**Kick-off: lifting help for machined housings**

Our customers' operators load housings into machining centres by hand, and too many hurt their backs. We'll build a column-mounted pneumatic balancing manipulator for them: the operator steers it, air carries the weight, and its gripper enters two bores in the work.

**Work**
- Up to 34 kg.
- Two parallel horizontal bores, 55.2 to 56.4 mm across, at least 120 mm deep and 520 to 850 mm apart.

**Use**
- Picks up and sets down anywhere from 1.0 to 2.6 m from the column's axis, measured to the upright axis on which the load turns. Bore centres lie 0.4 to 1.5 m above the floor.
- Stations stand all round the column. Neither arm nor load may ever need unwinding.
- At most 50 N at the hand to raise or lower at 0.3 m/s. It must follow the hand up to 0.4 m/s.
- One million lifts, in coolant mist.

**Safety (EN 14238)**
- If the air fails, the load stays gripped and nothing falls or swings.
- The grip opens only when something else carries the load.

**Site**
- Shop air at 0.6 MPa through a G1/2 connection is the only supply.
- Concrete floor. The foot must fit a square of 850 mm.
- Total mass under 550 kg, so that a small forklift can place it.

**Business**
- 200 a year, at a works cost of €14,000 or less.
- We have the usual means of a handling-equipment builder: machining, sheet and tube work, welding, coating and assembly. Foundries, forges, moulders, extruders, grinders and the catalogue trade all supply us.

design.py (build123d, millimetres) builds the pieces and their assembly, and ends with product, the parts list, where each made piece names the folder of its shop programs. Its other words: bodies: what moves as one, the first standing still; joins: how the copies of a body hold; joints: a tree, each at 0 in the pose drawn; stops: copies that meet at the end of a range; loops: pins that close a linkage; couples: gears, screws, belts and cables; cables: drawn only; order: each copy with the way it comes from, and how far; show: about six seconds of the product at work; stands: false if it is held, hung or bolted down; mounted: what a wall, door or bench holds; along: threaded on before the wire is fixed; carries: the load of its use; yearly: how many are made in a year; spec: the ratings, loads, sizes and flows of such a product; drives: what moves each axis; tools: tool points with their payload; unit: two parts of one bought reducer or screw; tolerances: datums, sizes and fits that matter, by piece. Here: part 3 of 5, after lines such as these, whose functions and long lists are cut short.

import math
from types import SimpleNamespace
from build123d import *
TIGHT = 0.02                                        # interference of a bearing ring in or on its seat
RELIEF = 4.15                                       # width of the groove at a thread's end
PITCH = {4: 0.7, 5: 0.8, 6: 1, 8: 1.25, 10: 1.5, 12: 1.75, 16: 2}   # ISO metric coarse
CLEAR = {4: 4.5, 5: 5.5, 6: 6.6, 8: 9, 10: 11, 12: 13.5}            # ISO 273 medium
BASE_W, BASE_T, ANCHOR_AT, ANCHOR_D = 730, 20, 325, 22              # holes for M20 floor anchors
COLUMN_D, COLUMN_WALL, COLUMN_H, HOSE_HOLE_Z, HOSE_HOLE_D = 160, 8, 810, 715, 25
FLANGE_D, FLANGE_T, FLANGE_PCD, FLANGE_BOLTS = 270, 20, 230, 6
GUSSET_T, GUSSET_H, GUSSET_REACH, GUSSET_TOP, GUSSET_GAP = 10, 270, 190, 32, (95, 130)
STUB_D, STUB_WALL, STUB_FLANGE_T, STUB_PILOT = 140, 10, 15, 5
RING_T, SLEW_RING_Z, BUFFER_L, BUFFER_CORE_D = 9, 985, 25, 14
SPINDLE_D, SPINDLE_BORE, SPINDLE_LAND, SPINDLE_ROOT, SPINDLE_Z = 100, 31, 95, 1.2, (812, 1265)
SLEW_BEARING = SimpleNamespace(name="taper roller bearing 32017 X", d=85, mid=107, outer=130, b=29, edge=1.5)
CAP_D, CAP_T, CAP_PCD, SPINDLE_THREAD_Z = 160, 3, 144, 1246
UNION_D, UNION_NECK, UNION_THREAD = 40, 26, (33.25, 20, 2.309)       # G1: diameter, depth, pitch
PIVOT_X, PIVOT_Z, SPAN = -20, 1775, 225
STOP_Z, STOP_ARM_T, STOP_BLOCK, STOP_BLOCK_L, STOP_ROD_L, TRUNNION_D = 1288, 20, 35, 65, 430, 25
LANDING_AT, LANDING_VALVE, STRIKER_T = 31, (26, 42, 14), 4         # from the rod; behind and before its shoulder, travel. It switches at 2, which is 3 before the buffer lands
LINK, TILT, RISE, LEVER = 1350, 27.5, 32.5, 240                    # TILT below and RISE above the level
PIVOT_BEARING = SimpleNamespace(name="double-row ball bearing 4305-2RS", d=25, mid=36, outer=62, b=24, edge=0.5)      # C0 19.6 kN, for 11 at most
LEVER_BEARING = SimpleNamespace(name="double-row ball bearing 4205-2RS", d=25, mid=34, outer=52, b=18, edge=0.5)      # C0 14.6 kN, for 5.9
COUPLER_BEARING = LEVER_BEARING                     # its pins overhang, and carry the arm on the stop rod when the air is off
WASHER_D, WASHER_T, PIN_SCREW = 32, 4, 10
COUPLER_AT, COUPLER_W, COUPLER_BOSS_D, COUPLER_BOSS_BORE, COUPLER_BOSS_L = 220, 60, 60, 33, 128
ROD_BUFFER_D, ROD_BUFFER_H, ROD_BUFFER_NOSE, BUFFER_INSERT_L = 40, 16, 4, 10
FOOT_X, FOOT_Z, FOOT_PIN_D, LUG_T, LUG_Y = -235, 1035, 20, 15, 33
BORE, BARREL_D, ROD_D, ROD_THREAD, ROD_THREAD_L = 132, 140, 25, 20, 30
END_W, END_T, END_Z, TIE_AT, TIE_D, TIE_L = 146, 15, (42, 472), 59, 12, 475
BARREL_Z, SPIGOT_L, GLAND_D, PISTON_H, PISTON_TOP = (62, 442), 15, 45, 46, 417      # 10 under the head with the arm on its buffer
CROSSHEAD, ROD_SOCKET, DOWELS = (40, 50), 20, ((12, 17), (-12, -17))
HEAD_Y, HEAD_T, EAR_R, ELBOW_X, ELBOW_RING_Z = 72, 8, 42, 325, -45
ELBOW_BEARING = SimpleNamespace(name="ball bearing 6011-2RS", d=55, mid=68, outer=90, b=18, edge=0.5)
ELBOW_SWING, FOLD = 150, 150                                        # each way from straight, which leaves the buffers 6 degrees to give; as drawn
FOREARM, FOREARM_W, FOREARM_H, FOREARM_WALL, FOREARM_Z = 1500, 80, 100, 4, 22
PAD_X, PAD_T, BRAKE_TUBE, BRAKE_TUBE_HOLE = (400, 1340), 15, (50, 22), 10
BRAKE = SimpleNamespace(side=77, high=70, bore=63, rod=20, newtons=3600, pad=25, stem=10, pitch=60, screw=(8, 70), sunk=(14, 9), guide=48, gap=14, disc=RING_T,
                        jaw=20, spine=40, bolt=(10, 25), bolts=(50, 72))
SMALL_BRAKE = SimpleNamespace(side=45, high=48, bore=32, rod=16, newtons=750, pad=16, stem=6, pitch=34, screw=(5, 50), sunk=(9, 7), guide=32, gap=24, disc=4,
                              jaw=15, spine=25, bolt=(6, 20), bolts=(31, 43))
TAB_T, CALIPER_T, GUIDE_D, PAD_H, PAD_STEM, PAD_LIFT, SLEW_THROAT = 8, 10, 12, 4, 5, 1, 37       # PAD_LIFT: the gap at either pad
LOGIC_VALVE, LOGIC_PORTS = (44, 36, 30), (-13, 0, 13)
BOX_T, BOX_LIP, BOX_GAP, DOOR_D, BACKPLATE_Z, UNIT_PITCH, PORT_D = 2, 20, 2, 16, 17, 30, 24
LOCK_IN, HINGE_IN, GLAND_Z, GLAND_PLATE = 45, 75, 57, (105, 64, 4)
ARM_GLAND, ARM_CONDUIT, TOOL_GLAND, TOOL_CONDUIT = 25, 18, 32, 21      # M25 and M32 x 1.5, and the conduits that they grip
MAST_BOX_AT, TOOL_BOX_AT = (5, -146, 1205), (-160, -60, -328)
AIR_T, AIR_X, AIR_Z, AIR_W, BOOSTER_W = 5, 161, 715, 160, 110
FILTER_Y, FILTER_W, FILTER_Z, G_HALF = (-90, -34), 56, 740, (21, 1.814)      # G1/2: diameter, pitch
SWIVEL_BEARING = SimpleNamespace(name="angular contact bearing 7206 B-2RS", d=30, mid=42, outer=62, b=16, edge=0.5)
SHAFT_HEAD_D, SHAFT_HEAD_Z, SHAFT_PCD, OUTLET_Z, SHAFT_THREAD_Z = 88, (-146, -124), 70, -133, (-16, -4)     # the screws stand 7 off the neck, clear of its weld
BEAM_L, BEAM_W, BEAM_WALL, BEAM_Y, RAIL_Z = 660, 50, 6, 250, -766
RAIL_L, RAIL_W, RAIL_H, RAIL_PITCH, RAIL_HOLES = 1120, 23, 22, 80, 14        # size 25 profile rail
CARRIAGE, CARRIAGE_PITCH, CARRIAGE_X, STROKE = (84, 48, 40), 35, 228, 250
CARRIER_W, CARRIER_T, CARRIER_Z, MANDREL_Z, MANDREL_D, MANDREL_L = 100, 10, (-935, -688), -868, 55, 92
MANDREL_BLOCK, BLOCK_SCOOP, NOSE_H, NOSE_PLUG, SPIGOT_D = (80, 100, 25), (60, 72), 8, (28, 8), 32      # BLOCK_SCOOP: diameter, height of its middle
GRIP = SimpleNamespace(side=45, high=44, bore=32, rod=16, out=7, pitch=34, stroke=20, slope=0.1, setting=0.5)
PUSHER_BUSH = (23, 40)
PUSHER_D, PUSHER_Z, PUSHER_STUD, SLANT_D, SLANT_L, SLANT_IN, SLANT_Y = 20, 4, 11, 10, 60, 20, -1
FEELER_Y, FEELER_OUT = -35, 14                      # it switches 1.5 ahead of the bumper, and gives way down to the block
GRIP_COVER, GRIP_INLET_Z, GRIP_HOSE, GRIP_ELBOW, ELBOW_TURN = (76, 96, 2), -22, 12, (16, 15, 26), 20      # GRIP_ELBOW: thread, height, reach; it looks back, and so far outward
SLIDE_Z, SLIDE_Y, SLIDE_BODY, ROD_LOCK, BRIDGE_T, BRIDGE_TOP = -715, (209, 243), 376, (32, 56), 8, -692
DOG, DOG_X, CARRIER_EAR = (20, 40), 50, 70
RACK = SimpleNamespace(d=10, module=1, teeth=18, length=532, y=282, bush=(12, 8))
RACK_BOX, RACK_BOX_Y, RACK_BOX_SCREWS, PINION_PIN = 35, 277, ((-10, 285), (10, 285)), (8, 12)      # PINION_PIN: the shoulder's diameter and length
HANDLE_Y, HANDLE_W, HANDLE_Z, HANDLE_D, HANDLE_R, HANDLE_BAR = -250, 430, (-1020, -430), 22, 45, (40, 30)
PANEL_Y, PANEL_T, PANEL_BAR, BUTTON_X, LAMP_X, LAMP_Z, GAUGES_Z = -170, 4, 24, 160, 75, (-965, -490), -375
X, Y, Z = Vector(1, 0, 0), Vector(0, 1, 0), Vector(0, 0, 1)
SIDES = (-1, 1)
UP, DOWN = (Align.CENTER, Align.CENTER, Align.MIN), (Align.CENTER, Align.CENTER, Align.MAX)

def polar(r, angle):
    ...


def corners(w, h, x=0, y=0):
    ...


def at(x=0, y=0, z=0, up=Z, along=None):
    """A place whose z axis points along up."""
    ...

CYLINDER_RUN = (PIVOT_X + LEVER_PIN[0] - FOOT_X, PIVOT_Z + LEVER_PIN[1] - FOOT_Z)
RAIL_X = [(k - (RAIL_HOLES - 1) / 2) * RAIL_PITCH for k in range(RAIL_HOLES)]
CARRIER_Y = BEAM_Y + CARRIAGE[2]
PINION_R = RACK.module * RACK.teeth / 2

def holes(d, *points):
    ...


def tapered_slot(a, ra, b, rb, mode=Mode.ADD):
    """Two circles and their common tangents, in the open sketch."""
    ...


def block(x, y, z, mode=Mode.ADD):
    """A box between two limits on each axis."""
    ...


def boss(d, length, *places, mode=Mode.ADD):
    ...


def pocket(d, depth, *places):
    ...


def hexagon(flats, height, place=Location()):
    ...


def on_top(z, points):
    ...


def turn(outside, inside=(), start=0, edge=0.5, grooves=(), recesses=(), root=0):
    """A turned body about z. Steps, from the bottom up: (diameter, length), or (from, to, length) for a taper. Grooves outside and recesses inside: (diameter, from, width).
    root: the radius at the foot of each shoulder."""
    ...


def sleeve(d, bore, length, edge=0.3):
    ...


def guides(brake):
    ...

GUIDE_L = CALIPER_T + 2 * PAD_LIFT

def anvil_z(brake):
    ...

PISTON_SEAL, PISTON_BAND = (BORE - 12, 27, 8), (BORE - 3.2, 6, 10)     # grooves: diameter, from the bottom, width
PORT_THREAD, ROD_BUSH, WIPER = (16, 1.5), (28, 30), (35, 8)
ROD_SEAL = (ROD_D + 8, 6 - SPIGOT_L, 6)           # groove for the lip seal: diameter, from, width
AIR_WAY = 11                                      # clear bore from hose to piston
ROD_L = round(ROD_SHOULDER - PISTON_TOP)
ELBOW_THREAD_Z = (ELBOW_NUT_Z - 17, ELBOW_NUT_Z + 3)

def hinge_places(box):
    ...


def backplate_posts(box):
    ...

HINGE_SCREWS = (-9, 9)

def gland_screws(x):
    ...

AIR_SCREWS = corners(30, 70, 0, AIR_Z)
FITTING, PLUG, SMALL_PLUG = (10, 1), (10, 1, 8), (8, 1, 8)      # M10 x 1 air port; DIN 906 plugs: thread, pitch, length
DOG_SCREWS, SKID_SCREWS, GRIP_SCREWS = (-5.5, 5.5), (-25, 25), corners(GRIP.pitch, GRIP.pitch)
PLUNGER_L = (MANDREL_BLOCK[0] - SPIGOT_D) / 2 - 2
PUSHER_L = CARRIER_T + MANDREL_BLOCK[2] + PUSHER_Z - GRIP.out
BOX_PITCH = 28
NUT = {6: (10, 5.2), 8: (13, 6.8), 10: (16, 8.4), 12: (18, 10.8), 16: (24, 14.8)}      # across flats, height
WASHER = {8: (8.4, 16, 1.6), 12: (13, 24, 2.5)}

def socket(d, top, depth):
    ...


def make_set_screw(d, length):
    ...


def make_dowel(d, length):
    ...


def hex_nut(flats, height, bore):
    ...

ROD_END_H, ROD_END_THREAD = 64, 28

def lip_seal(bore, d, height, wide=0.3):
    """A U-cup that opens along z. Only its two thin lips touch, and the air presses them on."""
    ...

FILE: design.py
def make_piston_seal():
    return lip_seal(PISTON_SEAL[0], BORE, PISTON_SEAL[2] - 0.5)


def make_rod_seal():
    return lip_seal(ROD_D, ROD_SEAL[0], ROD_SEAL[2] - 0.5)


def make_guide_band():
    return sleeve(BORE - 0.1, PISTON_BAND[0], PISTON_BAND[2] - 0.3, 0.2)


def make_silencer():
    with BuildPart() as piece:
        boss(FITTING[0], 6, at(up=-Z))
        hexagon(13, 4)
        turn([(11, 8, 12)], start=4, edge=0)
    return piece.part


def push_in_fitting(tube):
    with BuildPart() as piece:
        boss(FITTING[0], 7, at(up=-Z))
        hexagon(max(tube + 6, 12), 7)
        boss(tube + 5, 15)
        pocket(4, 22, at(0, 0, 15))
    return piece.part


def make_fitting():
    return push_in_fitting(8)


def make_small_fitting():
    return push_in_fitting(6)


def make_pilot_fitting():
    return push_in_fitting(4)


def make_small_plug():
    return make_set_screw(SMALL_PLUG[0], SMALL_PLUG[2])


def make_plug():
    return make_set_screw(PLUG[0], PLUG[2])


VALVE_SIDE, GAUGE_PORT, FUSE_L, VALVE_TURN = (36, 0, 36), (0, -26, 19), 42, 15      # VALVE_TURN: its side port looks so far upward
GAUGE_ORIFICE = 2       # in the gauge port


def make_blocking_valve():
    """The pilot comes in at its end; the gauge port reads the cylinder's side through an orifice."""
    with BuildPart() as piece:
        boss(PORT_THREAD[0], 12, at(up=-Z))
        hexagon(22, 12)
        turn([(30, 48), (22, 12)], start=12, edge=2)
        boss(24, VALVE_SIDE[0], at(0, 0, VALVE_SIDE[2], X))
        boss(8, 80)
        boss(10, 13, at(*GAUGE_PORT, Y))
        hexagon(12, 8, at(*GAUGE_PORT, Y))      # union nut
        pocket(AIR_WAY, 55, at(0, 0, 43))
        pocket(AIR_WAY, VALVE_SIDE[0], at(*VALVE_SIDE, X))
        pocket(PORT_THREAD[0], 14, at(*VALVE_SIDE, X))
    return piece.part


def make_flow_fuse():
    with BuildPart() as piece:
        turn([(PORT_THREAD[0], 12), (22, FUSE_L)], [(AIR_WAY, FUSE_L + 12)], start=-12)
        hexagon(24, 10, at(0, 0, 4))
        pocket(AIR_WAY, FUSE_L, at(0, 0, FUSE_L))
    return piece.part


def brake_port_at(brake, out=0):
    return brake.rod - 2, brake.side / 2 + out, brake.high - 10


def brake_cylinder(brake):
    screws = on_top(brake.high, corners(brake.pitch, brake.pitch))
    with BuildPart() as piece:
        with BuildSketch() as face:
            Rectangle(brake.side, brake.side)
            chamfer(face.vertices(), 1)
            holes(brake.rod + 0.2, (0, 0))
        extrude(amount=brake.high)
        boss(brake.bore, 20, at(0, 0, 6), mode=Mode.SUBTRACT)
        waist, half = (brake.side / 2 - 2.5, brake.side), brake.pitch / 2 - brake.screw[0]      # the barrel between the two caps
        for s in SIDES:
            block([s * v for v in waist], (-half, half), (10, brake.high - 16), Mode.SUBTRACT)
            block((-half, half), [s * v for v in waist], (10, brake.high - 16), Mode.SUBTRACT)
        boss(10, 10, at(*brake_port_at(brake), Y))
        pocket(CLEAR[brake.screw[0]], brake.high, *screws)
        pocket(*brake.sunk, *screws)
    return piece.part


def brake_piston(brake):
    reach = CALIPER_T + TAB_T + brake.gap - PAD_LIFT - PAD_H
    with BuildPart() as piece:
        turn([(brake.rod, reach + 18), (brake.bore - 0.2, 8)], start=-reach, edge=0)
        pocket(brake.stem + 0.1, PAD_STEM + 1, at(0, 0, -reach, -Z))
    return piece.part


def brake_pad(brake):
    """Its stem takes the drag."""
    with BuildPart() as piece:
        turn([(brake.stem, PAD_STEM), (brake.pad, PAD_H)], start=-PAD_STEM, edge=0)
    return piece.part


RELIEF_X, G_QUARTER = -35, (13.16, 1.337)       # G1/4: diameter, pitch
DUMP_L, DUMP_PILOT = 70, (0, 26, 46)


def make_relief_valve():
    with BuildPart() as piece:
        turn([(G_QUARTER[0], 10), (16, 36), (8, 4)], start=-10, edge=0)
        hexagon(17, 9)
    return piece.part


def make_dump_valve():
    """Screwed into the booster's outlet along -z; the hose goes on at its far end, and its silencer looks along -y."""
    with BuildPart() as piece:
        turn([(G_HALF[0], 12), (27, 10), (36, DUMP_L - 22), (20, 12)], start=-12, edge=1)
        hexagon(30, 7, at(0, 0, 2))
        boss(18, 42, at(0, 0, 34, -Y))
        boss(8, 12, at(*DUMP_PILOT, -Y))
        pocket(9, DUMP_L + 12, at(0, 0, DUMP_L))
    return piece.part


def make_booster():
    """Two barrels along y, on a middle block."""
    half = BOOSTER_W / 2
    with BuildPart() as piece:
        block((-half, half), (-25, 25), (-half, half))
        for s in SIDES:
            boss(BOOSTER_W - 14, 150, at(up=Y * s))
            with BuildSketch(Plane(at(0, s * 146, 0, Y * s))):
                RectangleRounded(BOOSTER_W - 4, BOOSTER_W - 4, 22)
            extrude(amount=14)
            boss(8, 166, *[at(x, 0, z, Y * s) for x, z in corners(80, 80)])
            pocket(70, 3, at(0, s * 160, 0, Y * s))
            for x, z in corners(80, 80):
                hexagon(13, 5, at(x, s * 160, z, Y * s))
        boss(16, 12, at(0, 0, half))
        pocket(G_HALF[0], 15, at(0, 0, -half, -Z))
        pocket(8, 14, *[at(half, y, z - AIR_Z, X) for y, z in AIR_SCREWS])
        pocket(6, 12, *[at(-half, y, z - AIR_Z, -X) for y, z in FILTER_SCREWS])
        pocket(G_QUARTER[0], 13, at(RELIEF_X, 0, -half, -Z))
    return piece.part


FILTER_SCREWS = [(12, FILTER_Z + s * 18) for s in SIDES]
FILTER_OUT, FILTER_TEE = FILTER_W / 2 + 3, 14


def make_filters():
    """Two filters on their wall plate, which lies on x = 0; a tee at their outlet pilots the dump valve."""
    half = FILTER_W / 2
    with BuildPart() as piece:
        block((-3, 0), (FILTER_Y[0], 22), (-half, half))
        for y in FILTER_Y:
            with BuildSketch(Plane(at(-FILTER_OUT, y, -half))):
                RectangleRounded(FILTER_W, FILTER_W, 8)
            extrude(amount=FILTER_W)
            boss(FILTER_W - 4, 100, at(-FILTER_OUT, y, -half, -Z))
            with Locations(at(-FILTER_OUT, y, -half - 100, -Z)):
                Cone(half - 2, half - 8, 12, align=UP)
                Cylinder(6, 28, align=UP)
        boss(20, FILTER_TEE, at(-FILTER_OUT, FILTER_Y[1] + half, 0, Y))
        boss(8, 16, at(-FILTER_OUT, FILTER_Y[1] + half + FILTER_TEE / 2, 0, -Z))
        pocket(CLEAR[6], 3, *[at(0, y, z - FILTER_Z, X) for y, z in FILTER_SCREWS])
        pocket(G_HALF[0], 16, at(-FILTER_OUT, FILTER_Y[0] - half, 0, -Y))
    return piece.part


def make_inlet_elbow():
    """Screwed in along -z; its socket looks along x."""
    with BuildPart() as piece:
        boss(G_HALF[0], 12, at(up=-Z))
        boss(26, 30)
        with Locations((0, 0, 30)):
            Sphere(14.5)
        boss(28, 32, at(0, 0, 30, X))
        pocket(G_HALF[0], 15, at(32, 0, 30, X))
    return piece.part


def make_ball_valve():
    """Screwed in along -z; the shop's hose goes on at the top, G1/2."""
    with BuildPart() as piece:
        boss(G_HALF[0], 12, at(up=-Z))
        hexagon(26, 58)
        boss(32, 28, at(0, 0, 15))
        boss(16, 24, at(0, 0, 29, X))
        pocket(G_HALF[0], 15, at(0, 0, 58))
        pocket(8.2, 12, at(24, 0, 29, X))
        pocket(12.2, 3.2, at(15.1, 0, 29, X))
    return piece.part


def make_valve_lever():
    with BuildPart() as piece:
        boss(8, 18, at(12, 0, 29, X))
        boss(12, 3, at(12, 0, 29, X))
        with BuildSketch(Plane(at(25, 0, 29, X, Z))):
            tapered_slot((0, 0), 10, (85, 0), 8)
        extrude(amount=5)
    return piece.part


def panel_unit(w, h, t):
    """The body of a valve that is screwed to a backplate from behind."""
    with BuildSketch() as foot:
        RectangleRounded(w, h, 4)
    extrude(foot.sketch, t)
    pocket(5, 10, *[at(s * UNIT_PITCH / 2, 0, 0, -Z) for s in SIDES])


def make_regulator():
    with BuildPart() as piece:
        boss(44, 55, at(0, 0, 25, Y))
        boss(28, 80, at(0, 0, 25, Y))
        boss(12, 37, *[at(s * 12, 0, 25, -Y) for s in SIDES])
        panel_unit(50, 50, 50)
        pocket(FITTING[0], 10, at(0, 0, 50))
    return piece.part


def make_gauge():
    with BuildPart() as piece:
        turn([(FITTING[0], 8), (14, 6), (42, 22)], start=-8)
        pocket(38, 2, at(0, 0, 28))
    return piece.part


def make_safety_valve():
    with BuildPart() as piece:
        boss(18, 94, at(0, -47, 25, Y))
        boss(26, 65)
        panel_unit(44, 70, 45)
    return piece.part


def make_volume_booster():
    with BuildPart() as piece:
        panel_unit(80, 70, 40)
        turn([(100, 14), (84, 50, 16), (14, 12)], start=40, edge=1)
        boss(20, 104, at(-52, 0, 22, X))
    return piece.part


def make_valve_block():
    with BuildPart() as piece:
        with GridLocations(0, 25, 1, 5):
            Box(86, 20, 52, align=UP)
        panel_unit(70, 130, 22)
    return piece.part


def make_logic_valve():
    w, h, t = LOGIC_VALVE
    with BuildPart() as piece:
        boss(9, t, *on_top(0, [(x, 8) for x in LOGIC_PORTS]))
        for x in LOGIC_PORTS:      # union nuts
            hexagon(10, 5, at(x, 8, t - 5))
        panel_unit(w, h, t - 6)
    return piece.part


def gland(d, conduit):
    with BuildPart() as piece:
        boss(d, 10, at(up=-Z))
        hexagon(d + 5, 7)
        turn([(d + 3, 20), (d + 3, d - 1, 6)], start=7, edge=0)
        boss(conduit + 0.5, 43, at(0, 0, -10), mode=Mode.SUBTRACT)
    return piece.part


def make_gland():
    return gland(ARM_GLAND, ARM_CONDUIT)


def make_wide_gland():
    return gland(TOOL_GLAND, TOOL_CONDUIT)


def grommet(hole, bore, wall):
    with BuildPart() as piece:
        turn([(hole + 1.6, 1), (hole, wall), (hole + 4, 2)], [(bore, wall + 3)], start=-wall - 1, edge=0.3)
    return piece.part


def make_grommet():
    return grommet(PORT_D, 18, BOX_T)


def make_small_grommet():
    return grommet(BRAKE_TUBE_HOLE, 4.2, FOREARM_WALL)


def hinge_leaf(reach, knuckles):
    """About the hinge's axis, y; the cabinet's side lies at x = 5."""
    with BuildPart() as piece:
        block((1, 5), (-16, 16), (math.copysign(5.5, reach), reach + math.copysign(5, reach)))
        for y0, y1 in knuckles:
            boss(9, y1 - y0, at(0, y0, 0, Y))
            block((1, 4), (y0, y1), (0, math.copysign(6, reach)))
        pocket(CLEAR[4], 4, *[at(5, y, reach, X) for y in HINGE_SCREWS])
        boss(4 if reach < 0 else 4.2, 32, at(0, -16, 0, Y), mode=Mode.ADD if reach < 0 else Mode.SUBTRACT)
    return piece.part


HINGE_REACH = (-12 - BOX_GAP / 2, BOX_GAP / 2 + DOOR_D - 8)


def make_fixed_leaf():
    return hinge_leaf(HINGE_REACH[0], [(-16, -7), (7, 16)])


def make_door_leaf():
    return hinge_leaf(HINGE_REACH[1], [(-6.8, 6.8)])


LOCK_L = DOOR_D + BOX_GAP + BOX_T


def make_lock_body():
    with BuildPart() as piece:
        turn([(19, LOCK_L - 2), (28, 2), (28, 24, 3)], [(12.2, LOCK_L + 3)], start=2 - LOCK_L, edge=0)
    return piece.part


def make_lock_insert():
    with BuildPart() as piece:
        turn([(12, LOCK_L + 4)], start=-LOCK_L, edge=0)
        block((-1, 1), (-5, 5), (1, 4), Mode.SUBTRACT)
        pocket(6, 10, at(0, 0, -LOCK_L, -Z))
    return piece.part


def make_lock_ring():
    return hex_nut(24, 5, 19)


def make_lock_cam():
    with BuildPart() as piece:
        with BuildSketch():
            tapered_slot((0, 0), 10, (LOCK_IN - BOX_LIP + 3, 0), 8)
            holes(6.2, (0, 0))
        extrude(amount=3)
    return piece.part


def make_rail():
    """Along x, standing on z = 0."""
    with BuildPart() as piece:
        block((-RAIL_L / 2, RAIL_L / 2), (-RAIL_W / 2, RAIL_W / 2), (0, RAIL_H))
        for s in SIDES:
            block((-RAIL_L / 2, RAIL_L / 2), (s * 9, s * RAIL_W), (8, 15), Mode.SUBTRACT)
        pocket(7, RAIL_H, *on_top(RAIL_H, [(x, 0) for x in RAIL_X]))
        pocket(11, 9, *on_top(RAIL_H, [(x, 0) for x in RAIL_X]))
    return piece.part


def make_carriage():
    length, w, h = CARRIAGE
    along = (-length / 2, length / 2)
    with BuildPart() as piece:
        block(along, (-w / 2, w / 2), (5.5, h))
        block(along, (-RAIL_W / 2 - 0.05, RAIL_W / 2 + 0.05), (15 - 0.05, RAIL_H + 0.05), Mode.SUBTRACT)
        block(along, (-9.05, 9.05), (0, 15), Mode.SUBTRACT)
        block(along, (-RAIL_W / 2 - 0.5, RAIL_W / 2 + 0.5), (0, 8.5), Mode.SUBTRACT)
        pocket(6, 9, *on_top(h, corners(CARRIAGE_PITCH, CARRIAGE_PITCH)))
    return piece.part


SLIDE_ROD_END = 50


def make_slide_cylinder():
    """ISO 6432, about the shoulder of its nose, behind which the rod lock lies."""
    with BuildPart() as piece:
        turn([(22, 22), (27, SLIDE_BODY - ROD_LOCK[1]), ROD_LOCK, (22, 22)], start=-SLIDE_BODY - 22, edge=0)
        pocket(10.2, ROD_LOCK[1] + 50, at(0, 0, 22))
        pocket(25, STROKE + 20, at(0, 0, -ROD_LOCK[1] - 25))
    return piece.part


def make_slide_rod():
    with BuildPart() as piece:
        turn([(24.8, 20), (10, STROKE + ROD_LOCK[1] + 25 + SLIDE_ROD_END)], start=-STROKE - ROD_LOCK[1] - 45, edge=0)
    return piece.part


COUPLING_SOCKET, COUPLING_L, COUPLING_STUD = 9, 30, 20


def make_rod_coupling():
    """About the mouth of its socket; its stud floats by 0.5 and 5 degrees."""
    with BuildPart() as piece:
        turn([(24, COUPLING_L - 6), (10, COUPLING_STUD + 6)])
        hexagon(12, 6, at(0, 0, COUPLING_L - 6))
        pocket(10, COUPLING_SOCKET + 1, at(up=-Z))
    return piece.part


def make_nose_nut():
    return hex_nut(27, 8, 22)


def make_rod_nut():
    return hex_nut(16, 5, 10)


def make_bumper():
    with BuildPart() as piece:
        turn([(8, 15), (38, 21), (38, 28, 8)], start=-8, edge=0)
        hexagon(*NUT[8])
    return piece.part


def make_rack():
    with BuildPart() as piece:
        turn([(RACK.d - 0.02, RACK.length)])
        block((RACK.d / 2 - RACK.module - 0.1, RACK.d), (-RACK.d, RACK.d), (20, RACK.length), Mode.SUBTRACT)
        pocket(5, 13, at(up=-Z))
    return piece.part


def make_pinion():
    """At its pitch diameter."""
    return sleeve(2 * PINION_R, PINION_PIN[0] + 0.04, PINION_PIN[1] - 0.2)


def make_pinion_pin():
    with BuildPart() as piece:
        turn([(6, 11), PINION_PIN, (13, 5.5)], start=-11, edge=0)
        socket(6, PINION_PIN[1] + 5.5, 3.3)
    return piece.part


def make_rack_bush():
    return sleeve(RACK.bush[0] + 2 * TIGHT, RACK.d + 0.06, RACK.bush[1], 0.25)


def make_pusher_bush():
    return sleeve(PUSHER_BUSH[0] + 2 * TIGHT, PUSHER_D + 0.04, PUSHER_BUSH[1], 0.4)


def make_hose_elbow():
    """Through the wall along -z; the hose leaves along x."""
    d, high, reach = GRIP_ELBOW
    with BuildPart() as piece:
        boss(d, 9, at(up=-Z))
        hexagon(20, 5)
        boss(17, high + 9)
        boss(16, reach, at(0, 0, high, X))
        pocket(10, high + 16, at(0, 0, -9, -Z))
        pocket(GRIP_HOSE + 0.4, reach, at(reach, 0, high, X))
    return piece.part


def make_elbow_lock_nut():
    return hex_nut(22, 5, GRIP_ELBOW[0])


P_CLIP_T, P_CLIP_DROP = 1.5, 16


def make_p_clip():
    """About its screw; the hose runs along x."""
    loop = at(-6, -P_CLIP_DROP, P_CLIP_T + GRIP_HOSE / 2, X)
    with BuildPart() as piece:
        block((-6, 6), (-P_CLIP_DROP, 6), (0, P_CLIP_T))
        boss(GRIP_HOSE + 2 * P_CLIP_T, 12, loop)
        boss(GRIP_HOSE, 12, loop, mode=Mode.SUBTRACT)
        pocket(CLEAR[4], P_CLIP_T, at(0, 0, P_CLIP_T))
    return piece.part


def make_plunger():
    """With its pin out, as its spring holds it"""
    pin = (MANDREL_BLOCK[0] - PUSHER_BUSH[0]) / 2 - PLUNGER_L - 0.5
    with BuildPart() as piece:
        turn([(6, pin), (12, PLUNGER_L + 14), (9, 8), (22, 9)], start=-PLUNGER_L - pin, edge=0.5)
        hexagon(14, 6)
    return piece.part


def make_slant_pin():
    return make_dowel(SLANT_D, SLANT_L)


def make_grip_cylinder():
    """About its front face."""
    with BuildPart() as piece:
        with BuildSketch() as face:
            Rectangle(GRIP.side, GRIP.side)
            chamfer(face.vertices(), 1)
            holes(CLEAR[5], *GRIP_SCREWS)
        extrude(amount=-GRIP.high)
        pocket(GRIP.rod + 0.2, 10)
        pocket(GRIP.bore, GRIP.stroke + 8, at(0, 0, -10))
    return piece.part


def make_grip_piston():
    rod = GRIP.stroke + 10 + GRIP.out
    with BuildPart() as piece:
        turn([(GRIP.bore - 0.2, 8), (GRIP.rod, rod)], start=GRIP.out - rod - 8, edge=0)
        pocket(8, PUSHER_STUD + 2, at(0, 0, GRIP.out))
    return piece.part


SENSOR_L, SENSOR_BACK = CARRIER_T + MANDREL_BLOCK[2] - 2, 26


def make_part_sensor():
    """About its shoulder; its barrel ends just under the block's face."""
    with BuildPart() as piece:
        turn([(12, SENSOR_BACK + SENSOR_L)], start=-SENSOR_BACK)
        hexagon(14, 12, at(0, 0, -12))
        pocket(6.1, 6, at(0, 0, SENSOR_L))
        pocket(8.6, 10 + FEELER_OUT, at(0, 0, SENSOR_L - 6))
    return piece.part


def make_landing_valve():
    """About its shoulder. Its plunger is drawn pressed, with 2 left for the buffer's give."""
    back, front, _ = LANDING_VALVE
    with BuildPart() as piece:
        turn([(12, back + front), (6, STOP_BLOCK + ROD_BUFFER_H - 2 - front)], start=-back)
        hexagon(14, 12, at(0, 0, -12))
    return piece.part


def make_feeler():
    """The sensing valve's plunger, which the valve's spring holds out."""
    with BuildPart() as piece:
        turn([(8.5, 10), (6, 8 + FEELER_OUT)], start=SENSOR_L - 16)
    return piece.part


def control_box(w, h, depth, screws):
    with BuildSketch() as foot:
        RectangleRounded(w, h, 5)
    box = extrude(foot.sketch, depth)
    fillet(box.edges().group_by(Axis.Z)[-1], 3)
    with BuildSketch(Plane.XY.offset(0.4 * depth)) as seam:      # between base and lid
        Rectangle(w + 2, h + 2)
        RectangleRounded(w - 1.6, h - 1.6, 4.2, mode=Mode.SUBTRACT)
    extrude(seam.sketch, 1, mode=Mode.SUBTRACT)
    pocket(4, 10, *[at(x, y, 0, -Z) for x, y in screws])


BUTTON_SCREWS, LAMP_SCREWS = [(0, s * BOX_PITCH / 2) for s in SIDES], [(s * BOX_PITCH / 2, 0) for s in SIDES]
CONTROL_D = 55


def make_button_box():
    with BuildPart() as piece:
        control_box(54, 53, CONTROL_D, BUTTON_SCREWS)
        for s in SIDES:      # the lid's catches
            block((s * 25, s * 28), (-6, 6), (29, 33), Mode.SUBTRACT)
        pocket(22, 12, at(0, 0, CONTROL_D))
    return piece.part


def make_mushroom():
    with BuildPart() as piece:
        turn([(22, 12), (29, 10), (20, 8), (40, 8), (40, 30, 3)], start=CONTROL_D - 12, edge=0)
    return piece.part


def make_indicator_box():
    with BuildPart() as piece:
        control_box(85, 50, CONTROL_D, LAMP_SCREWS)
        pocket(22, 12, *on_top(CONTROL_D, [(s * 18, 0) for s in SIDES]))
    return piece.part


def make_indicator():
    with BuildPart() as piece:
        turn([(22, 12), (31, 4), (22, 3), (22, 12, 6)], start=-12, edge=0)
    return piece.part


def make_gauge_box():
    with BuildPart() as piece:
        control_box(240, 70, 85, [(s * LAMP_X, 0) for s in SIDES])
        boss(50, 4, *[at(s * 50, 35, 43, Y) for s in SIDES])
        pocket(44, 2, *[at(s * 50, 39, 43, Y) for s in SIDES])
    return piece.part


def tube_plug(w, h, wall):
    with BuildPart() as piece:
        with BuildSketch():
            RectangleRounded(w, h, 2 * wall)
        extrude(amount=3)
        with BuildSketch():
            RectangleRounded(w - 2 * wall + 4 * TIGHT, h - 2 * wall + 4 * TIGHT, wall + 2 * TIGHT)
        extrude(amount=-12)
    return piece.part


def make_beam_plug():
    return tube_plug(BEAM_W, BEAM_W, BEAM_WALL)


def make_bar_plug():
    return tube_plug(*HANDLE_BAR, 2)


# ---------------------------------------------------------------- list of pieces
PIECES = {}
YELLOW, WHITE, BLACK, ZINC = "#e3c312 paint", "#e9ebea paint", "black paint", "zinc steel"
S235, S355, DC01, SHAFTING = "mild steel S235", "structural steel S355", "steel DC01", "hardened shaft steel"
ALUMINIUM, STAINLESS, FREE_CUTTING, ALLOY_STEEL = "aluminium 6061-T6", "stainless steel 304", "free-cutting steel 11SMnPb30", "alloy steel 42CrMo4"


def made(material, finish, *names):
    for name in names:
        PIECES[name] = {"folder": name.lower().replace(" ", "_"), "material": material, "finish": finish}


def bought(name, sold_as, finish, material, grams=None, *threads, **words):
    PIECES[name] = {"bought": sold_as, "finish": finish, "material": material, **({"grams": grams} if grams else {}), **({"threads": list(threads)} if threads else {}), **words}


def thread(d, start, end, pitch=None, male=False):
    return {"male": male, "d": d, "pitch": pitch or PITCH[d], "from": list(start), "to": list(end)}


def axial(d, z0, z1, pitch=None, male=False):
    return thread(d, (0, 0, z0), (0, 0, z1), pitch, male)


made(S235, YELLOW, "Base plate", "Column tube", "Gusset", "Column flange", "Stub flange", "Stub tube", "Spindle ring", "Slew hub", "Cheek", "Mast web",
     "Cover post", "Saddle", "Saddle rib", "Cabinet mount", "Slew cap", "Slew brake tab", "Lift brake tab", "Far coupler", "Near coupler", "Cylinder plate",
     "Foot lug", "Head plate", "Elbow hub", "Root cap", "Tip cap", "Union fork", "Stop post")
made(S355, YELLOW, "Slew housing", "Upper tube", "Lower tube", "Mast boss", "Head boss", "Coupler boss", "Lever plate", "Barrel", "Elbow housing", "Forearm tube", "Tip plate",
     "Head deck", "Head floor", "Root plate", "Stop arm", "Lever boss", "Platform", "Platform rib")
made(S355, "steel", "Spindle", "Elbow pin", "Mast spacer", "Head spacer", "Coupler spacer", "Elbow spacer", "Slew spacer", "Yoke spacer")
made(DC01, YELLOW, "Cover plate", "Cover rim", "Mast shell", "Mast gland end", "Mast plain end", "Mast door")
made(DC01, WHITE, "Tool shell", "Tool gland end", "Tool plain end", "Tool door", "Slide cover", "Grip cover")
made(DC01, BLACK, "Guard strip", "Guard cheek")
made(DC01, ZINC, "Hose clip", "Mast backplate", "Tool backplate", "Skid")
made(S235, WHITE, "Stem flange", "Stem neck", "Stem collar", "Stem tube", "Stem knee", "Stem link", "Cabinet bar", "Hanger", "Beam", "Bridge", "Handle sleeve", "Rail end",
     "Front guard", "Panel", "Backplate post")
made(S235, ZINC, "Pin washer", "Pivot spacer", "Crosshead", "Yoke plate", "Brake blade", "Gland plate", "Wide gland plate", "Air bracket", "Stem strap", "Swivel disc",
     "Guide sleeve", "Buffer core", "Striker")
made(S355, ZINC, "Brake plate", "Slew jaw", "Brake jaw", "Stop plate")
made(ALLOY_STEEL, ZINC, "Stop block")
made(ALLOY_STEEL, "steel", "Pusher", "Grip jaw")
made(FREE_CUTTING, ZINC, "Lever spacer", "Far spacer", "Near spacer", "Fork spacer", "Eye sleeve")
made(SHAFTING, "steel", "Mast pin", "Head pin", "Lever pin", "Coupler pin", "Foot pin")
made(SHAFTING, "chrome", "Piston rod")
made(ALLOY_STEEL, "nickel", "Swivel shaft")
made(STAINLESS, "stainless steel", "Slew ring", "Elbow ring", "Handle arm", "Nut bar", "Arm plate", "Clamp plate", "Handle bar", "Handle loop", "Panel post")
made(ALUMINIUM, YELLOW, "Cylinder foot", "Cylinder head")
made(ALUMINIUM, "aluminium", "Piston", "Small brake plate", "Swivel jaw", "Swivel housing", "Port block", "Guard block", "Stop bar", "Carrier", "Dog", "Mandrel block", "Mandrel", "Rack box")
made("acetal (POM)", "#2f9e6b plastic", "Mandrel nose")
made("foam", "#cfc13c plastic", "Forearm pad")
made("rubber NBR", "black rubber", "Port gasket")

ROD_THREADS = [axial(ROD_THREAD, -ROD_THREAD_L, -RELIEF, 1.5, True), axial(ROD_THREAD, ROD_L + RELIEF, ROD_L + ROD_THREAD_L, 1.5, True)]
PIECES["Piston rod"]["threads"] = ROD_THREADS
PIECES["Spindle"]["threads"] = [axial(SLEW_BEARING.d, SPINDLE_THREAD_Z, SPINDLE_Z[1], 2, True),
                                *[axial(UNION_THREAD[0], z - s * UNION_THREAD[1], z, UNION_THREAD[2]) for s, z in zip(SIDES, SPINDLE_Z)]]
PIECES["Elbow pin"]["threads"] = [axial(50, ELBOW_THREAD_Z[0], ELBOW_THREAD_Z[1] - RELIEF, 1.5, True)]
PIECES["Swivel shaft"]["threads"] = [axial(SWIVEL_BEARING.d, *SHAFT_THREAD_Z, 1.5, True)]
PIECES["Dog"]["threads"] = [thread(10, (-DOG[0] / 2, 0, y - CARRIER_Y), (DOG[0] / 2, 0, y - CARRIER_Y), 1.25) for y in SLIDE_Y]
PIECES["Piston"]["threads"] = [axial(ROD_THREAD, PISTON_H - ROD_THREAD_L - 2.5, PISTON_H, 1.5)]
PIECES["Crosshead"]["threads"] = [thread(ROD_THREAD, (0, ROD_SOCKET - CROSSHEAD[1] / 2, 0), (0, CROSSHEAD[1] / 2, 0), 1.5)]
PIECES["Pusher"]["threads"] = [axial(8, -PUSHER_L - PUSHER_STUD, -PUSHER_L - 3.15, male=True)]

STEEL, RED, GREY, PLAIN = "steel C45", "#b5231d plastic", "#c9ccce paint", "#e8e6df plastic"
BEARINGS = {"Pivot": PIVOT_BEARING, "Lever": LEVER_BEARING, "Coupler": COUPLER_BEARING, "Slew": SLEW_BEARING, "Elbow": ELBOW_BEARING, "Swivel": SWIVEL_BEARING}
for joint, bearing in BEARINGS.items():
    for ring in ("inner", "outer"):
        bought(f"{joint} {ring} ring", bearing.name, "steel", "bearing steel 100Cr6")
for size, brake, grams in (("Brake", BRAKE, (1100, 350)), ("Small brake", SMALL_BRAKE, (220, 90))):
    unit = f"spring-applied brake cylinder {brake.newtons} N, two pistons of bore {brake.bore}, released by air from 0.65 MPa, 1 MPa"
    bought(f"{size} cylinder", unit, "aluminium", ALUMINIUM, grams[0])
    bought(f"{size} piston", unit, "steel", STEEL, grams[1])
    bought(f"{size} pad", f"sintered friction pad {brake.pad} x {PAD_H} with stem", "#3a332c plastic", "phosphor bronze")
bought("Slew nut", "locknut KM17 M85x2", "steel", STEEL, None, axial(SLEW_BEARING.d, 0, 16, 2))
bought("Elbow nut", "self-locking nut GUK M50x1.5 with nylon insert", "steel", STEEL, None, axial(50, 0, 14, 1.5))
bought("Swivel nut", "self-locking nut GUK M30x1.5 with nylon insert", "steel", STEEL, None, axial(30, 0, 11, 1.5))
bought("Slew seal", "shaft seal 95x130x12", "black rubber", "rubber NBR")
bought("Union stem", "rotary air union G1 with sealing ring, 1 MPa", "brass", "brass C360", 380, axial(UNION_THREAD[0], -UNION_NECK, -UNION_NECK - 16, UNION_THREAD[2], True))
bought("Union body", "rotary air union G1 with sealing ring, 1 MPa", "aluminium", ALUMINIUM, 170)
bought("Hose fitting", "fitting G1 with sealing ring, for 12 mm hose", "nickel", "brass C360", None, axial(UNION_THREAD[0], 0, -16, UNION_THREAD[2], True))
bought("Grease nipple", "grease nipple DIN71412 A M6", ZINC, STEEL, None, axial(6, 0, -5.5, male=True))
bought("Elbow buffer", "polyurethane buffer 30 x 25", RED, "TPU")
bought("Ring buffer", "polyurethane buffer 22 x 25", RED, "TPU")
bought("Rod buffer", f"polyurethane buffer {ROD_BUFFER_D} x {ROD_BUFFER_H}, 90 Shore A, cast on a flanged steel insert M16 x {BUFFER_INSERT_L}, flange 38 x 3", RED, "TPU", 45,
       axial(16, ROD_BUFFER_H - BUFFER_INSERT_L, ROD_BUFFER_H))
bought("Rod end", "rod end ISO12240-4 K 16, M16 female", ZINC, STEEL, 200, axial(16, -ROD_END_H, ROD_END_THREAD - ROD_END_H))
bought("Foot bush", "flanged bronze bush 20x23x16.5", "bronze", "phosphor bronze")
bought("Rod bush", "bronze bush 25x28x30", "bronze", "phosphor bronze")
bought("Wiper", "metal-cased low-friction rod wiper 25x35x8", "black rubber", "rubber NBR")
PIECES["Tie rod"] = {"bought": f"ROD M{TIE_D}x{TIE_L}", "finish": YELLOW}
PIECES["Tie nut"] = {"bought": f"ISO4032 M{TIE_D}", "finish": YELLOW}

bought("Piston seal", "low-friction pneumatic lip seal, U-cup 132x120x7.5, greased", "black rubber", "rubber NBR")
bought("Rod seal", "low-friction pneumatic lip seal, U-cup 25x33x5.5, greased", "black rubber", "rubber NBR")
bought("Guide band", "piston guide band 9.7 x 1.55", "#5a5147 plastic", "PTFE", flexible=True)
bought("Silencer", "free-flowing sintered silencer M10x1", "brass", "brass C360", None, axial(FITTING[0], 0, -6, FITTING[1], True))
bought("Fitting", "push-in fitting M10x1 with sealing ring, for 8 mm tube", "nickel", "brass C360", None, axial(FITTING[0], 0, -7, FITTING[1], True))
bought("Small fitting", "push-in fitting M10x1 with sealing ring, for 6 mm tube", "nickel", "brass C360", None, axial(FITTING[0], 0, -7, FITTING[1], True))
bought("Pilot fitting", "push-in fitting M10x1 with sealing ring, for 4 mm tube", "nickel", "brass C360", None, axial(FITTING[0], 0, -7, FITTING[1], True))
bought("Small plug", "taper plug DIN906 M8x1, precoated with sealant", ZINC, STEEL, None, axial(SMALL_PLUG[0], 0, -SMALL_PLUG[2], SMALL_PLUG[1], True))
bought("Plug", "taper plug DIN906 M10x1, precoated with sealant", ZINC, STEEL, None, axial(PLUG[0], 0, -PLUG[2], PLUG[1], True))
bought("Blocking valve", f"full-bore pilot-operated blocking valve M16x1.5 with sealing ring, gauge port with {GAUGE_ORIFICE} mm orifice and union nut, bleed screw, 1 MPa", "nickel", "brass C360", 260,
       axial(PORT_THREAD[0], 0, -12, PORT_THREAD[1], True), thread(PORT_THREAD[0], VALVE_SIDE, (VALVE_SIDE[0] - 14, 0, VALVE_SIDE[2]), PORT_THREAD[1]))
bought("Flow fuse", "two-way excess-flow valve M16x1.5 with sealing ring, for 14 mm hose, shuts at 1.5 l/s, resets itself, 1 MPa", "nickel", "brass C360", 90,
       axial(PORT_THREAD[0], 0, -12, PORT_THREAD[1], True))
bought("Booster", "air pressure booster 2:1 with outlet regulator, 1 MPa", "aluminium", ALUMINIUM, 5200,
       thread(G_QUARTER[0], (RELIEF_X, 0, -BOOSTER_W / 2), (RELIEF_X, 0, 13 - BOOSTER_W / 2), G_QUARTER[1]), axial(G_HALF[0], -BOOSTER_W / 2, 15 - BOOSTER_W / 2, G_HALF[1]),
       *[thread(8, (BOOSTER_W / 2, y, z - AIR_Z), (BOOSTER_W / 2 - 14, y, z - AIR_Z)) for y, z in AIR_SCREWS],
       *[thread(6, (-BOOSTER_W / 2, y, z - AIR_Z), (12 - BOOSTER_W / 2, y, z - AIR_Z)) for y, z in FILTER_SCREWS])
bought("Dump valve", "air-piloted 3/2 dump valve G1/2 with sealing ring and silencer, vents its outlet under 0.35 MPa of pilot, 1 MPa", "aluminium", ALUMINIUM, 190,
       axial(G_HALF[0], 0, -12, G_HALF[1], True))
bought("Relief valve", "pressure relief valve G1/4 with sealing ring, set to 0.9 MPa", "brass", "brass C360", 60, axial(G_QUARTER[0], 0, -10, G_QUARTER[1], True))
bought("Filters", "air filter 40 um with fine filter, G1/2, 1 MPa", GREY, ALUMINIUM, 900,
       thread(G_HALF[0], (-FILTER_OUT, FILTER_Y[0] - FILTER_W / 2, 0), (-FILTER_OUT, FILTER_Y[0] - FILTER_W / 2 + 16, 0), G_HALF[1]))
bought("Inlet elbow", "street elbow G1/2", "bronze", "brass CW617N", 110, axial(G_HALF[0], 0, -12, G_HALF[1], True), thread(G_HALF[0], (32, 0, 30), (17, 0, 30), G_HALF[1]))
bought("Ball valve", "lockable venting ball valve G1/2, 1.6 MPa", "nickel", "brass CW617N", 170, axial(G_HALF[0], 0, -12, G_HALF[1], True), axial(G_HALF[0], 58, 43, G_HALF[1]))
bought("Valve lever", "lockable venting ball valve G1/2, 1.6 MPa", "#1d2a6b plastic", STEEL, 40)
FROM_BEHIND = [thread(5, (s * UNIT_PITCH / 2, 0, 0), (s * UNIT_PITCH / 2, 0, 10)) for s in SIDES]
bought("Regulator", "precision air regulator G1/4, 1 MPa", GREY, ALUMINIUM, 320, *FROM_BEHIND, axial(FITTING[0], 50, 40, FITTING[1]))
bought("Gauge", "pressure gauge 40 mm, 1 MPa", "black plastic", "brass C360", 60, axial(FITTING[0], 0, -8, FITTING[1], True))
bought("Safety valve", "supply-sensing shut-off valve G3/8, 1 MPa", GREY, ALUMINIUM, 300, *FROM_BEHIND)
bought("Volume booster", "piloted relieving diaphragm regulator G1/2, 1 MPa", "aluminium", ALUMINIUM, 850, *FROM_BEHIND)
bought("Valve block", "manifold with five air-piloted valves, threshold elements, timers and memory, 1 MPa", "#33475e plastic", ALUMINIUM, 900, *FROM_BEHIND)
for name, sold_as in (("Bleed", "air-piloted 2/2 valve with 1.2 mm nozzle and silencer"),
                      ("Support", "differential pressure valve 3/2, opens within 0.02 MPa of its reference"),
                      ("Balance", "differential pressure valve 3/2, open within 0.04 MPa either side of its reference"),
                      ("Two-hand", "pneumatic two-hand control block ISO 13851 type IIIA"),
                      ("Reset", "self-holding 3/2 valve with spring return, set by a pulse, drops out with its supply")):
    bought(f"{name} valve", f"{sold_as}, ports with union nuts, 1 MPa", "#33475e plastic", ALUMINIUM, 90, *FROM_BEHIND)
bought("Gland", f"conduit gland M{ARM_GLAND}x1.5", "black plastic", "PA6", None, axial(ARM_GLAND, 0, -10, 1.5, True))
bought("Wide gland", f"conduit gland M{TOOL_GLAND}x1.5", "black plastic", "PA6", None, axial(TOOL_GLAND, 0, -10, 1.5, True))
bought("Grommet", f"grommet {PORT_D}", "black rubber", "rubber EPDM")
bought("Small grommet", f"grommet {BRAKE_TUBE_HOLE}", "black rubber", "rubber EPDM")
bought("Fixed leaf", "cabinet hinge 32 mm", BLACK, "zinc")
bought("Door leaf", "cabinet hinge 32 mm", BLACK, "zinc")
bought("Lock body", "cam lock M19", "chrome", "zinc", None, axial(19, 0, 2 - LOCK_L, 1, True))
bought("Lock insert", "cam lock M19", "chrome", "zinc", None, axial(6, -LOCK_L, 10 - LOCK_L))
bought("Lock ring", "nut for cam lock M19x1", ZINC, STEEL, None, axial(19, 0, 5, 1))
bought("Lock cam", "cam for cam lock", ZINC, S235)
bought("Rail", f"profile rail guide size 25, {RAIL_L} long, drilled to order at {RAIL_PITCH}", "steel", STEEL, 3500)
bought("Carriage", f"profile rail guide size 25, {RAIL_L} long, drilled to order at {RAIL_PITCH}", "steel", STEEL, 510,
       *[thread(6, (x, y, CARRIAGE[2]), (x, y, CARRIAGE[2] - 9)) for x, y in corners(CARRIAGE_PITCH, CARRIAGE_PITCH)])
bought("Slide cylinder", f"air cylinder ISO6432 25 x {STROKE} with spring-applied rod lock 350 N, 1 MPa", "stainless steel", STAINLESS, 520, axial(22, 0, 22, 1.5, True))
bought("Slide rod", f"air cylinder ISO6432 25 x {STROKE} with spring-applied rod lock 350 N, 1 MPa", "chrome", STAINLESS, 250, axial(10, SLIDE_ROD_END, SLIDE_ROD_END - 22, 1.25, True))
bought("Nose nut", "cylinder nut M22x1.5", ZINC, STEEL, None, axial(22, 0, 8, 1.5))
bought("Rod nut", "thin nut M10x1.25", ZINC, STEEL, None, axial(10, 0, 5, 1.25))
RACK_SET = f"rack and pinion set, module {RACK.module}: two ground round racks {RACK.d} x {RACK.length}, tapped M5, and a bushed pinion of {RACK.teeth} teeth"
bought("Rack", RACK_SET, "steel", STEEL, 300, axial(5, 0, 13))
bought("Pinion", RACK_SET, "steel", STEEL, 22)
bought("Pinion pin", "shoulder screw ISO7379 8 x 12, M6", "blackened steel", ALLOY_STEEL, None, axial(6, 0, -11, male=True))
bought("Rack bush", "PTFE-lined bronze bush 10x12x8", "bronze", "phosphor bronze")
bought("Pusher bush", "PTFE-lined bronze bush 20x23x40", "bronze", "phosphor bronze")
bought("Hose elbow", f"swivelling conduit elbow M16x1.5 for conduit {GRIP_HOSE}", "black plastic", "PA6", None, axial(GRIP_ELBOW[0], 0, -9, 1.5, True))
bought("Elbow lock nut", "gland nut M16x1.5", "black plastic", "PA6", None, axial(GRIP_ELBOW[0], 0, 5, 1.5))
bought("P clip", f"P-clip {GRIP_HOSE} for M4", ZINC, DC01)
bought("Bumper", "rubber bumper 38 x 29 with M8 stud and nut", "black rubber", "rubber NR", 55, axial(8, 0, -8, male=True))
bought("Rod coupling", "floating rod coupling M10x1.25", ZINC, STEEL, 70, axial(10, 0, COUPLING_SOCKET + 1, 1.25), axial(10, COUPLING_L, COUPLING_L + COUPLING_STUD, 1.25, True))
bought("Plunger", "index plunger M12x1.5, pin 6", "black plastic", STEEL, 45, axial(12, 0, -PLUNGER_L, 1.5, True))
bought("Slant pin", f"hardened dowel ISO8734 {SLANT_D}x{SLANT_L}", "steel", "bearing steel 100Cr6")
bought("Grip cylinder", f"compact air cylinder, double-acting, {GRIP.bore} x {GRIP.stroke}, 1 MPa", "aluminium", ALUMINIUM, 150)
bought("Grip piston", f"compact air cylinder, double-acting, {GRIP.bore} x {GRIP.stroke}, 1 MPa", "steel", STEEL, 70, axial(8, GRIP.out, GRIP.out - PUSHER_STUD - 2))
SENSOR = f"3/2 plunger valve M12x1 with overtravel, spring return, switches at 1.5 of {FEELER_OUT} mm, 1 MPa"
bought("Part sensor", SENSOR, "nickel", "brass C360", 45, axial(12, 0, SENSOR_L, 1, True))
bought("Feeler", SENSOR, "steel", STEEL, 9)
bought("Landing valve", f"3/2 plunger valve M12x1, open at rest, with overtravel, spring return, switches at 2 of {LANDING_VALVE[2]} mm, 1 MPa", "nickel", "brass C360", 50,
       axial(12, 0, LANDING_VALVE[1], 1, True))
box_threads = lambda points: [thread(4, (x, y, 0), (x, y, 10)) for x, y in points]
bought("Button box", "boxed 3/2 push-button valve", PLAIN, "ABS", 110, *box_threads(BUTTON_SCREWS))
for colour, finish in (("Black", "black plastic"), ("Red", RED), ("Yellow", "#d9b310 plastic")):
    bought(f"{colour} button", "boxed 3/2 push-button valve", finish, "ABS", 25)
STOP_VALVE = "boxed 3/2 emergency-stop valve, latching mushroom, twist to release"
bought("Stop box", STOP_VALVE, PLAIN, "ABS", 110, *box_threads(BUTTON_SCREWS))
bought("Stop button", STOP_VALVE, RED, "ABS", 25)
bought("Indicator box", "box with two air indicators", PLAIN, "ABS", 110, *box_threads(LAMP_SCREWS))
bought("Indicator", "box with two air indicators", "black plastic", "PC", 15)
bought("Gauge box", "box with two pressure gauges, 1 MPa", GREY, ALUMINIUM, 750, *box_threads([(s * LAMP_X, 0) for s in SIDES]))
bought("Beam plug", "tube plug 50 x 50", "black plastic", "LDPE")
bought("Bar plug", "tube plug 40 x 30", "black plastic", "LDPE")

STANDARDS = {"Cap screw": "ISO4762", "Button screw": "ISO7380", "Countersunk screw": "ISO10642", "Hex bolt": "ISO4017", "Set screw": "ISO4026", "Threaded rod": "ROD",
             "Nut": "ISO4032", "Lock nut": "ISO7040", "Washer": "ISO7089", "Dowel": "ISO2338", "O ring": "ORING", "Clinch nut": "CLINCH"}

# ---------------------------------------------------------------- places, joins and order of assembly
PLACES, BODIES, JOINS, GROUPS = {}, {"base": []}, [], []


def xyz(v):
    return [round(c, 4) for c in Vector(v)]


def point(frame, x=0, y=0, z=0):
    return xyz((frame * Pos(x, y, z)).position)


def heading(frame, way=Z):
    return xyz((frame * Pos(Vector(way))).position - frame.position)


def listed(names):
    return [names] if isinstance(names, str) else list(names)


class Bench:
    """Steps of assembly, given in a frame of their own. With a name it is a group that is built aside."""

    def __init__(self, name, body, frame=Location(), steps=None):
        self.name, self.body, self.frame, self.steps = name, body, frame, [] if steps is None else steps

    def seen(self, body, frame=Location()):
        return Bench(self.name, body, frame, self.steps)

    def group(self, name, body=None, frame=Location()):
        return Bench(name, body or self.body, self.frame * frame)

    def copy(self, piece, place, body=None):
        if piece not in PIECES:
            kind, size = piece.rsplit(" ", 1)
            PIECES[piece] = {"bought": f"{STANDARDS[kind]} {size}", "finish": "black rubber" if kind == "O ring" else ZINC}
        PLACES.setdefault(piece, []).append(self.frame * place)
        name = f"{piece}-{len(PLACES[piece])}"
        BODIES.setdefault(body or self.body, []).append(name)
        return name

    def step(self, names, way, travel, **words):
        route = {"from": heading(self.frame, way), "travel": travel} if self.steps and way is not None else {}
        self.steps.append({"put": names, **route, **words})

    def put(self, piece, *places, way=None, travel=60, body=None, words=None, **joins):
        """Each copy comes from way, or else along its own z; joins name what it is welded, pressed or glued to."""
        names = []
        for place in places:
            names.append(self.copy(piece, place, body))
            self.step(names[-1:], None if words else way or Vector(heading(place)), travel, **(words or {}))
            JOINS.extend([names[-1], other, how] for how, others in joins.items() for other in listed(others))
        return names if len(names) > 1 else names[0]

    def screws(self, piece, *places, body=None, then=None, **words):
        """Fasteners that point the same way go in at one step; under an overhang, then is the rest of their way out."""
        ways = {}
        for place in places:
            ways.setdefault(tuple(heading(place)), []).append(self.copy(piece, place, body))
        for way, names in ways.items():
            travel = float(piece.rpartition("x")[2]) + 5 if "x" in piece.split()[-1] else 25
            if then:
                self.step(names, None, 0, path=[heading(self.frame, Vector(way) * travel), heading(self.frame, then)])
            else:
                self.step(names, Vector(way), travel, **words)
        return [name for names in ways.values() for name in names]

    def unit(self, place, *parts, way=None, travel=60):
        """The parts of one bought unit: (piece, body), or with a place of its own."""
        names = [self.copy(piece, place * own[0] if own else place, body) for piece, body, *own in parts]
        self.step(names, way or Vector(heading(place)), travel)
        return names

    def bearing(self, joint, place, inner, outer, seat, way=None, travel=40):
        names = self.unit(place, (f"{joint} inner ring", inner), (f"{joint} outer ring", outer), way=way, travel=travel)
        if seat:
            JOINS.append([names[1], seat, "press"])
        return names

    def take(self, group, way=None, travel=150, **words):
        GROUPS.append({"group": group.name, "steps": group.steps})
        self.step([f"@{group.name}"], way, travel, **words)


def side(x=0, y=0, z=0):
    """An upright plate whose far face lies at y."""
    return at(x, y, z, -Y, X)


def facing(x=0, y=0, z=0):
    return at(x, y, z, Y, -X)


def pair(inner, t, x=0, z=0):
    """Two upright plates, from inner outward on both sides."""
    return [side(x, -inner, z), side(x, inner + t, z)]


def outward(y, x=0, z=0):
    return [at(x, s * y, z, Y * s) for s in SIDES]


def close_pin(bench, ends, x=0, z=0):
    bench.put("Pin washer", *[at(x, y, z, Y * s) for s, y in zip(SIDES, ends)], travel=20)
    bench.screws(f"Button screw M{PIN_SCREW}x20", *[at(x, y + s * WASHER_T, z, Y * s) for s, y in zip(SIDES, ends)])


def fit_brake(bench, name, frame, brake, jaw, lifted=0):
    """The caliper from above, its jaw from the rim. Once the air is let out, the spring lands the pad, and the caliper then lifts its anvil against the disc."""
    size, body, piston = "Brake" if brake is BRAKE else "Small brake", f"{name} caliper", f"{name} piston"
    seat, top = brake.gap + TAB_T, brake.gap + TAB_T + CALIPER_T
    fixed, floating = bench.seen(bench.body, bench.frame * frame), bench.seen(body, bench.frame * frame * Pos(0, 0, lifted))
    caliper = floating.group(body)
    caliper.put(f"{size} plate", at(0, 0, seat))
    unit = caliper.unit(at(0, 0, top), (f"{size} cylinder", None), (f"{size} piston", piston), travel=50)
    caliper.put(f"{size} pad", at(0, 0, PAD_LIFT + PAD_H, -Z), travel=10, body=piston, glue=unit[1])
    caliper.screws("Cap screw M{}x{}".format(*brake.screw), *on_top(top + brake.high - brake.sunk[1], corners(brake.pitch, brake.pitch)))
    floating.take(caliper, Z, 40)
    fixed.put("Guide sleeve", *on_top(seat, guides(brake)), travel=70)
    fixed.screws("Washer M8", *on_top(seat + GUIDE_L, guides(brake)))
    fixed.screws("Cap screw M8x25", *on_top(seat + GUIDE_L + WASHER[8][2], guides(brake)))
    anvil = floating.group(f"{name} jaw")
    hook = anvil.put(jaw, side(0, brake.jaw / 2))
    anvil.put(f"{size} pad", at(0, 0, anvil_z(brake)), travel=10, glue=hook)
    floating.take(anvil, X, 90)
    floating.screws("Cap screw M{}x{}".format(*brake.bolt), *on_top(top, [(x, 0) for x in brake.bolts]))
    return SimpleNamespace(name=name, on=bench.body, body=body, frame=floating.frame, top=top, lifted=lifted, unit=unit, jaw=hook, size=brake)


def weld_disc(bench, name, z, travel, *onto):
    disc = bench.group(f"{name.lower()} disc")
    hub = disc.put(f"{name} hub", at(0, 0, z - RING_T))
    disc.put(f"{name} ring", at(0, 0, z - RING_T), travel=20, weld=hub)
    bench.take(disc, Z, travel)
    JOINS.extend([hub, other, "weld"] for other in onto)


def fit_ring_buffer(bench, piece, ring, angle, z):
    under = at(*polar(ring.holes, angle), z - RING_T, -Z)
    bench.screws("Hex bolt M8x45", at(*polar(ring.holes, angle), z))
    core = bench.put("Buffer core", under, travel=40)
    buffer = bench.put(piece, under, travel=40, press=core)
    bench.screws("Washer M8", under * Pos(0, 0, BUFFER_L))
    bench.screws("Lock nut M8", under * Pos(0, 0, BUFFER_L + WASHER[8][2]))
    return buffer


def clinch(bench, d, sheet, *places, then=None):
    JOINS.extend([nut, sheet, "press"] for nut in bench.screws(f"Clinch nut M{d}", *places, then=then))


def weld_cabinet(bench, name, box, gland_side):
    shell = bench.put(f"{name} shell", at())
    roof, plain = [bench.put(f"{name} {end} end", side(0, s * box.h / 2 + BOX_T * (s < 0)), way=Y * s, travel=20, weld=shell) for s, end in ((gland_side, "gland"), (-gland_side, "plain"))]
    bench.put("Backplate post", *on_top(BOX_T, backplate_posts(box)), travel=box.d + 10, weld=shell)
    clinch(bench, 4, shell, *[at(BOX_T - box.w / 2, y + dy, box.d - 12, X) for y in hinge_places(box) for dy in HINGE_SCREWS], then=Z * box.d)
    for x in box.glands:
        clinch(bench, 4, roof, *[at(u, gland_side * (box.h / 2 - BOX_T), v, Y * -gland_side) for u, v in gland_screws(x)], then=Vector(-x / 2, 0, box.d))
    for x, z in box.blanks:
        clinch(bench, 4, plain, at(x, -gland_side * (box.h / 2 - BOX_T), z, Y * gland_side), then=Vector(-x / 2, 0, box.d))
    return shell


def fill_cabinet(bench, name, box, gland_side):
    """Glands, backplate with its valves, and the door with its lock."""
    for x in box.glands:
        roof = at(x, gland_side * box.h / 2, GLAND_Z, Y * gland_side, X)
        bench.put(f"{box.gland} plate", roof, travel=20)
        bench.screws("Button screw M4x8", *[roof * Pos(u, v, GLAND_PLATE[2]) for u, v in corners(GLAND_PLATE[0] - 16, GLAND_PLATE[1] - 16)])
        bench.put(box.gland, roof * Pos(0, 0, GLAND_PLATE[2]), travel=20)
    bench.screws("Button screw M4x8", *[at(x, -gland_side * box.h / 2, z, Y * -gland_side) for x, z in box.blanks])
    bench.put("Grommet", *[at(x, y, 0, -Z) for x, y in box.ports], *[at(box.w / 2, y, z, X) for y, z in box.side_ports], travel=10)
    valves, face = bench.group(f"{name} valves"), BACKPLATE_Z + BOX_T
    valves.put(f"{name} backplate", at(0, 0, BACKPLATE_Z))
    for piece, places in box.units.items():
        for x, y in places:
            valves.put(piece, at(x, y, face), travel=20)
            valves.screws("Cap screw M5x10", *[at(x + s * UNIT_PITCH / 2, y, BACKPLATE_Z, -Z) for s in SIDES])
    valves.put("Gauge", *on_top(face + 50, box.units["Regulator"]), travel=20)
    bench.take(valves, Z, box.d + 10)
    bench.screws("Button screw M6x12", *on_top(face, backplate_posts(box)))

    door_body, lock_body, front = f"{name.lower()} door", f"{name.lower()} lock", box.d + BOX_GAP + DOOR_D
    door, lock = bench.group(f"{name} door", door_body), at(box.w / 2 - LOCK_IN, 0, front)
    pan = door.put(f"{name} door", at(0, 0, front, -Z, -X))
    clinch(door, 4, pan, *[at(BOX_T - box.w / 2, y + dy, front - 8, X) for y in hinge_places(box) for dy in HINGE_SCREWS], then=Z * -DOOR_D)
    barrel = door.unit(lock, ("Lock body", None), ("Lock insert", lock_body), travel=30)
    door.put("Lock ring", lock * at(0, 0, -BOX_T, -Z), travel=30)
    cam = door.put("Lock cam", lock * at(0, 0, -LOCK_L, -Z, X), travel=10, body=lock_body)
    door.screws("Button screw M6x12", lock * at(0, 0, -LOCK_L - 3, -Z), body=lock_body)
    bench.take(door, path=[heading(bench.frame, X * -BOX_LIP), heading(bench.frame, Z * 40)])
    axis = (-box.w / 2 - 5, 0, box.d + BOX_GAP / 2)
    for y in hinge_places(box):
        hinge = at(axis[0], y, axis[2])
        leaves = bench.unit(hinge, ("Fixed leaf", None), ("Door leaf", door_body), way=-X, travel=20)
        for reach, body in zip(HINGE_REACH, (None, door_body)):
            bench.screws("Button screw M4x8", *[hinge * at(1, dy, reach, -X) for dy in HINGE_SCREWS], body=body)
    return [
        {"name": door_body, "type": "hinge", "on": bench.body, "moves": door_body, "at": point(bench.frame, *axis), "axis": heading(bench.frame, -Y), "range": [0, 90],
         "after": {lock_body: 90}, "holds_by": "hand"},
        {"name": lock_body, "type": "hinge", "on": door_body, "moves": lock_body, "at": point(bench.frame * lock), "axis": heading(bench.frame), "range": [0, 90], "holds_by": barrel}]


UPPER = Pos(PIVOT_X, 0, PIVOT_Z) * Rot(0, TILT, 0)
LOWER = Pos(0, 0, -SPAN) * UPPER
HEAD, COUPLER, LEVER_END = (Pos((UPPER * Pos(x, 0, 0)).position) for x in (LINK, COUPLER_AT, -LEVER))
CYLINDER = Pos(FOOT_X, 0, FOOT_Z) * Rot(0, math.degrees(math.atan2(*CYLINDER_RUN)), 0)
ELBOW = HEAD * Pos(ELBOW_X, 0, ELBOW_RING_Z)
ARM = ELBOW * Rot(0, 0, FOLD)
SWIVEL = ARM * Pos(FOREARM, 0, FOREARM_Z + FOREARM_H)
TOOL = Pos(SWIVEL.position)
MAST_CABINET, TOOL_CABINET = side(*MAST_BOX_AT), TOOL * facing(*TOOL_BOX_AT)
site = Bench(None, "base")

# Welds are MAG, and TIG on sheet and stainless steel. Each weldment is reamed, honed and coated before nuts and bearings are pressed in.
# Screws without a lock nut, the slew's nut and the piston rod's threads are set with threadlocker, which is not listed as a join

# column
column = site.group("column")
plate = column.put("Base plate", at())
tube = column.put("Column tube", at(), weld=plate)
for angle in range(45, 360, 90):
    column.put("Gusset", Rot(0, 0, angle) * side(COLUMN_D / 2, GUSSET_T / 2, BASE_T), way=Vector(*polar(1, angle), 1).normalized(), weld=(plate, tube))
column.put("Column flange", at(0, 0, COLUMN_H - FLANGE_T), weld=tube)
site.take(column)

stub = site.group("stub")
spindle = stub.put("Spindle", at())
foot_ring = stub.put("Spindle ring", at(0, 0, SPINDLE_Z[0] + 8), way=-Z, weld=spindle)
tube = stub.put("Stub tube", at(0, 0, COLUMN_H - STUB_PILOT), way=-Z, travel=200, weld=foot_ring)
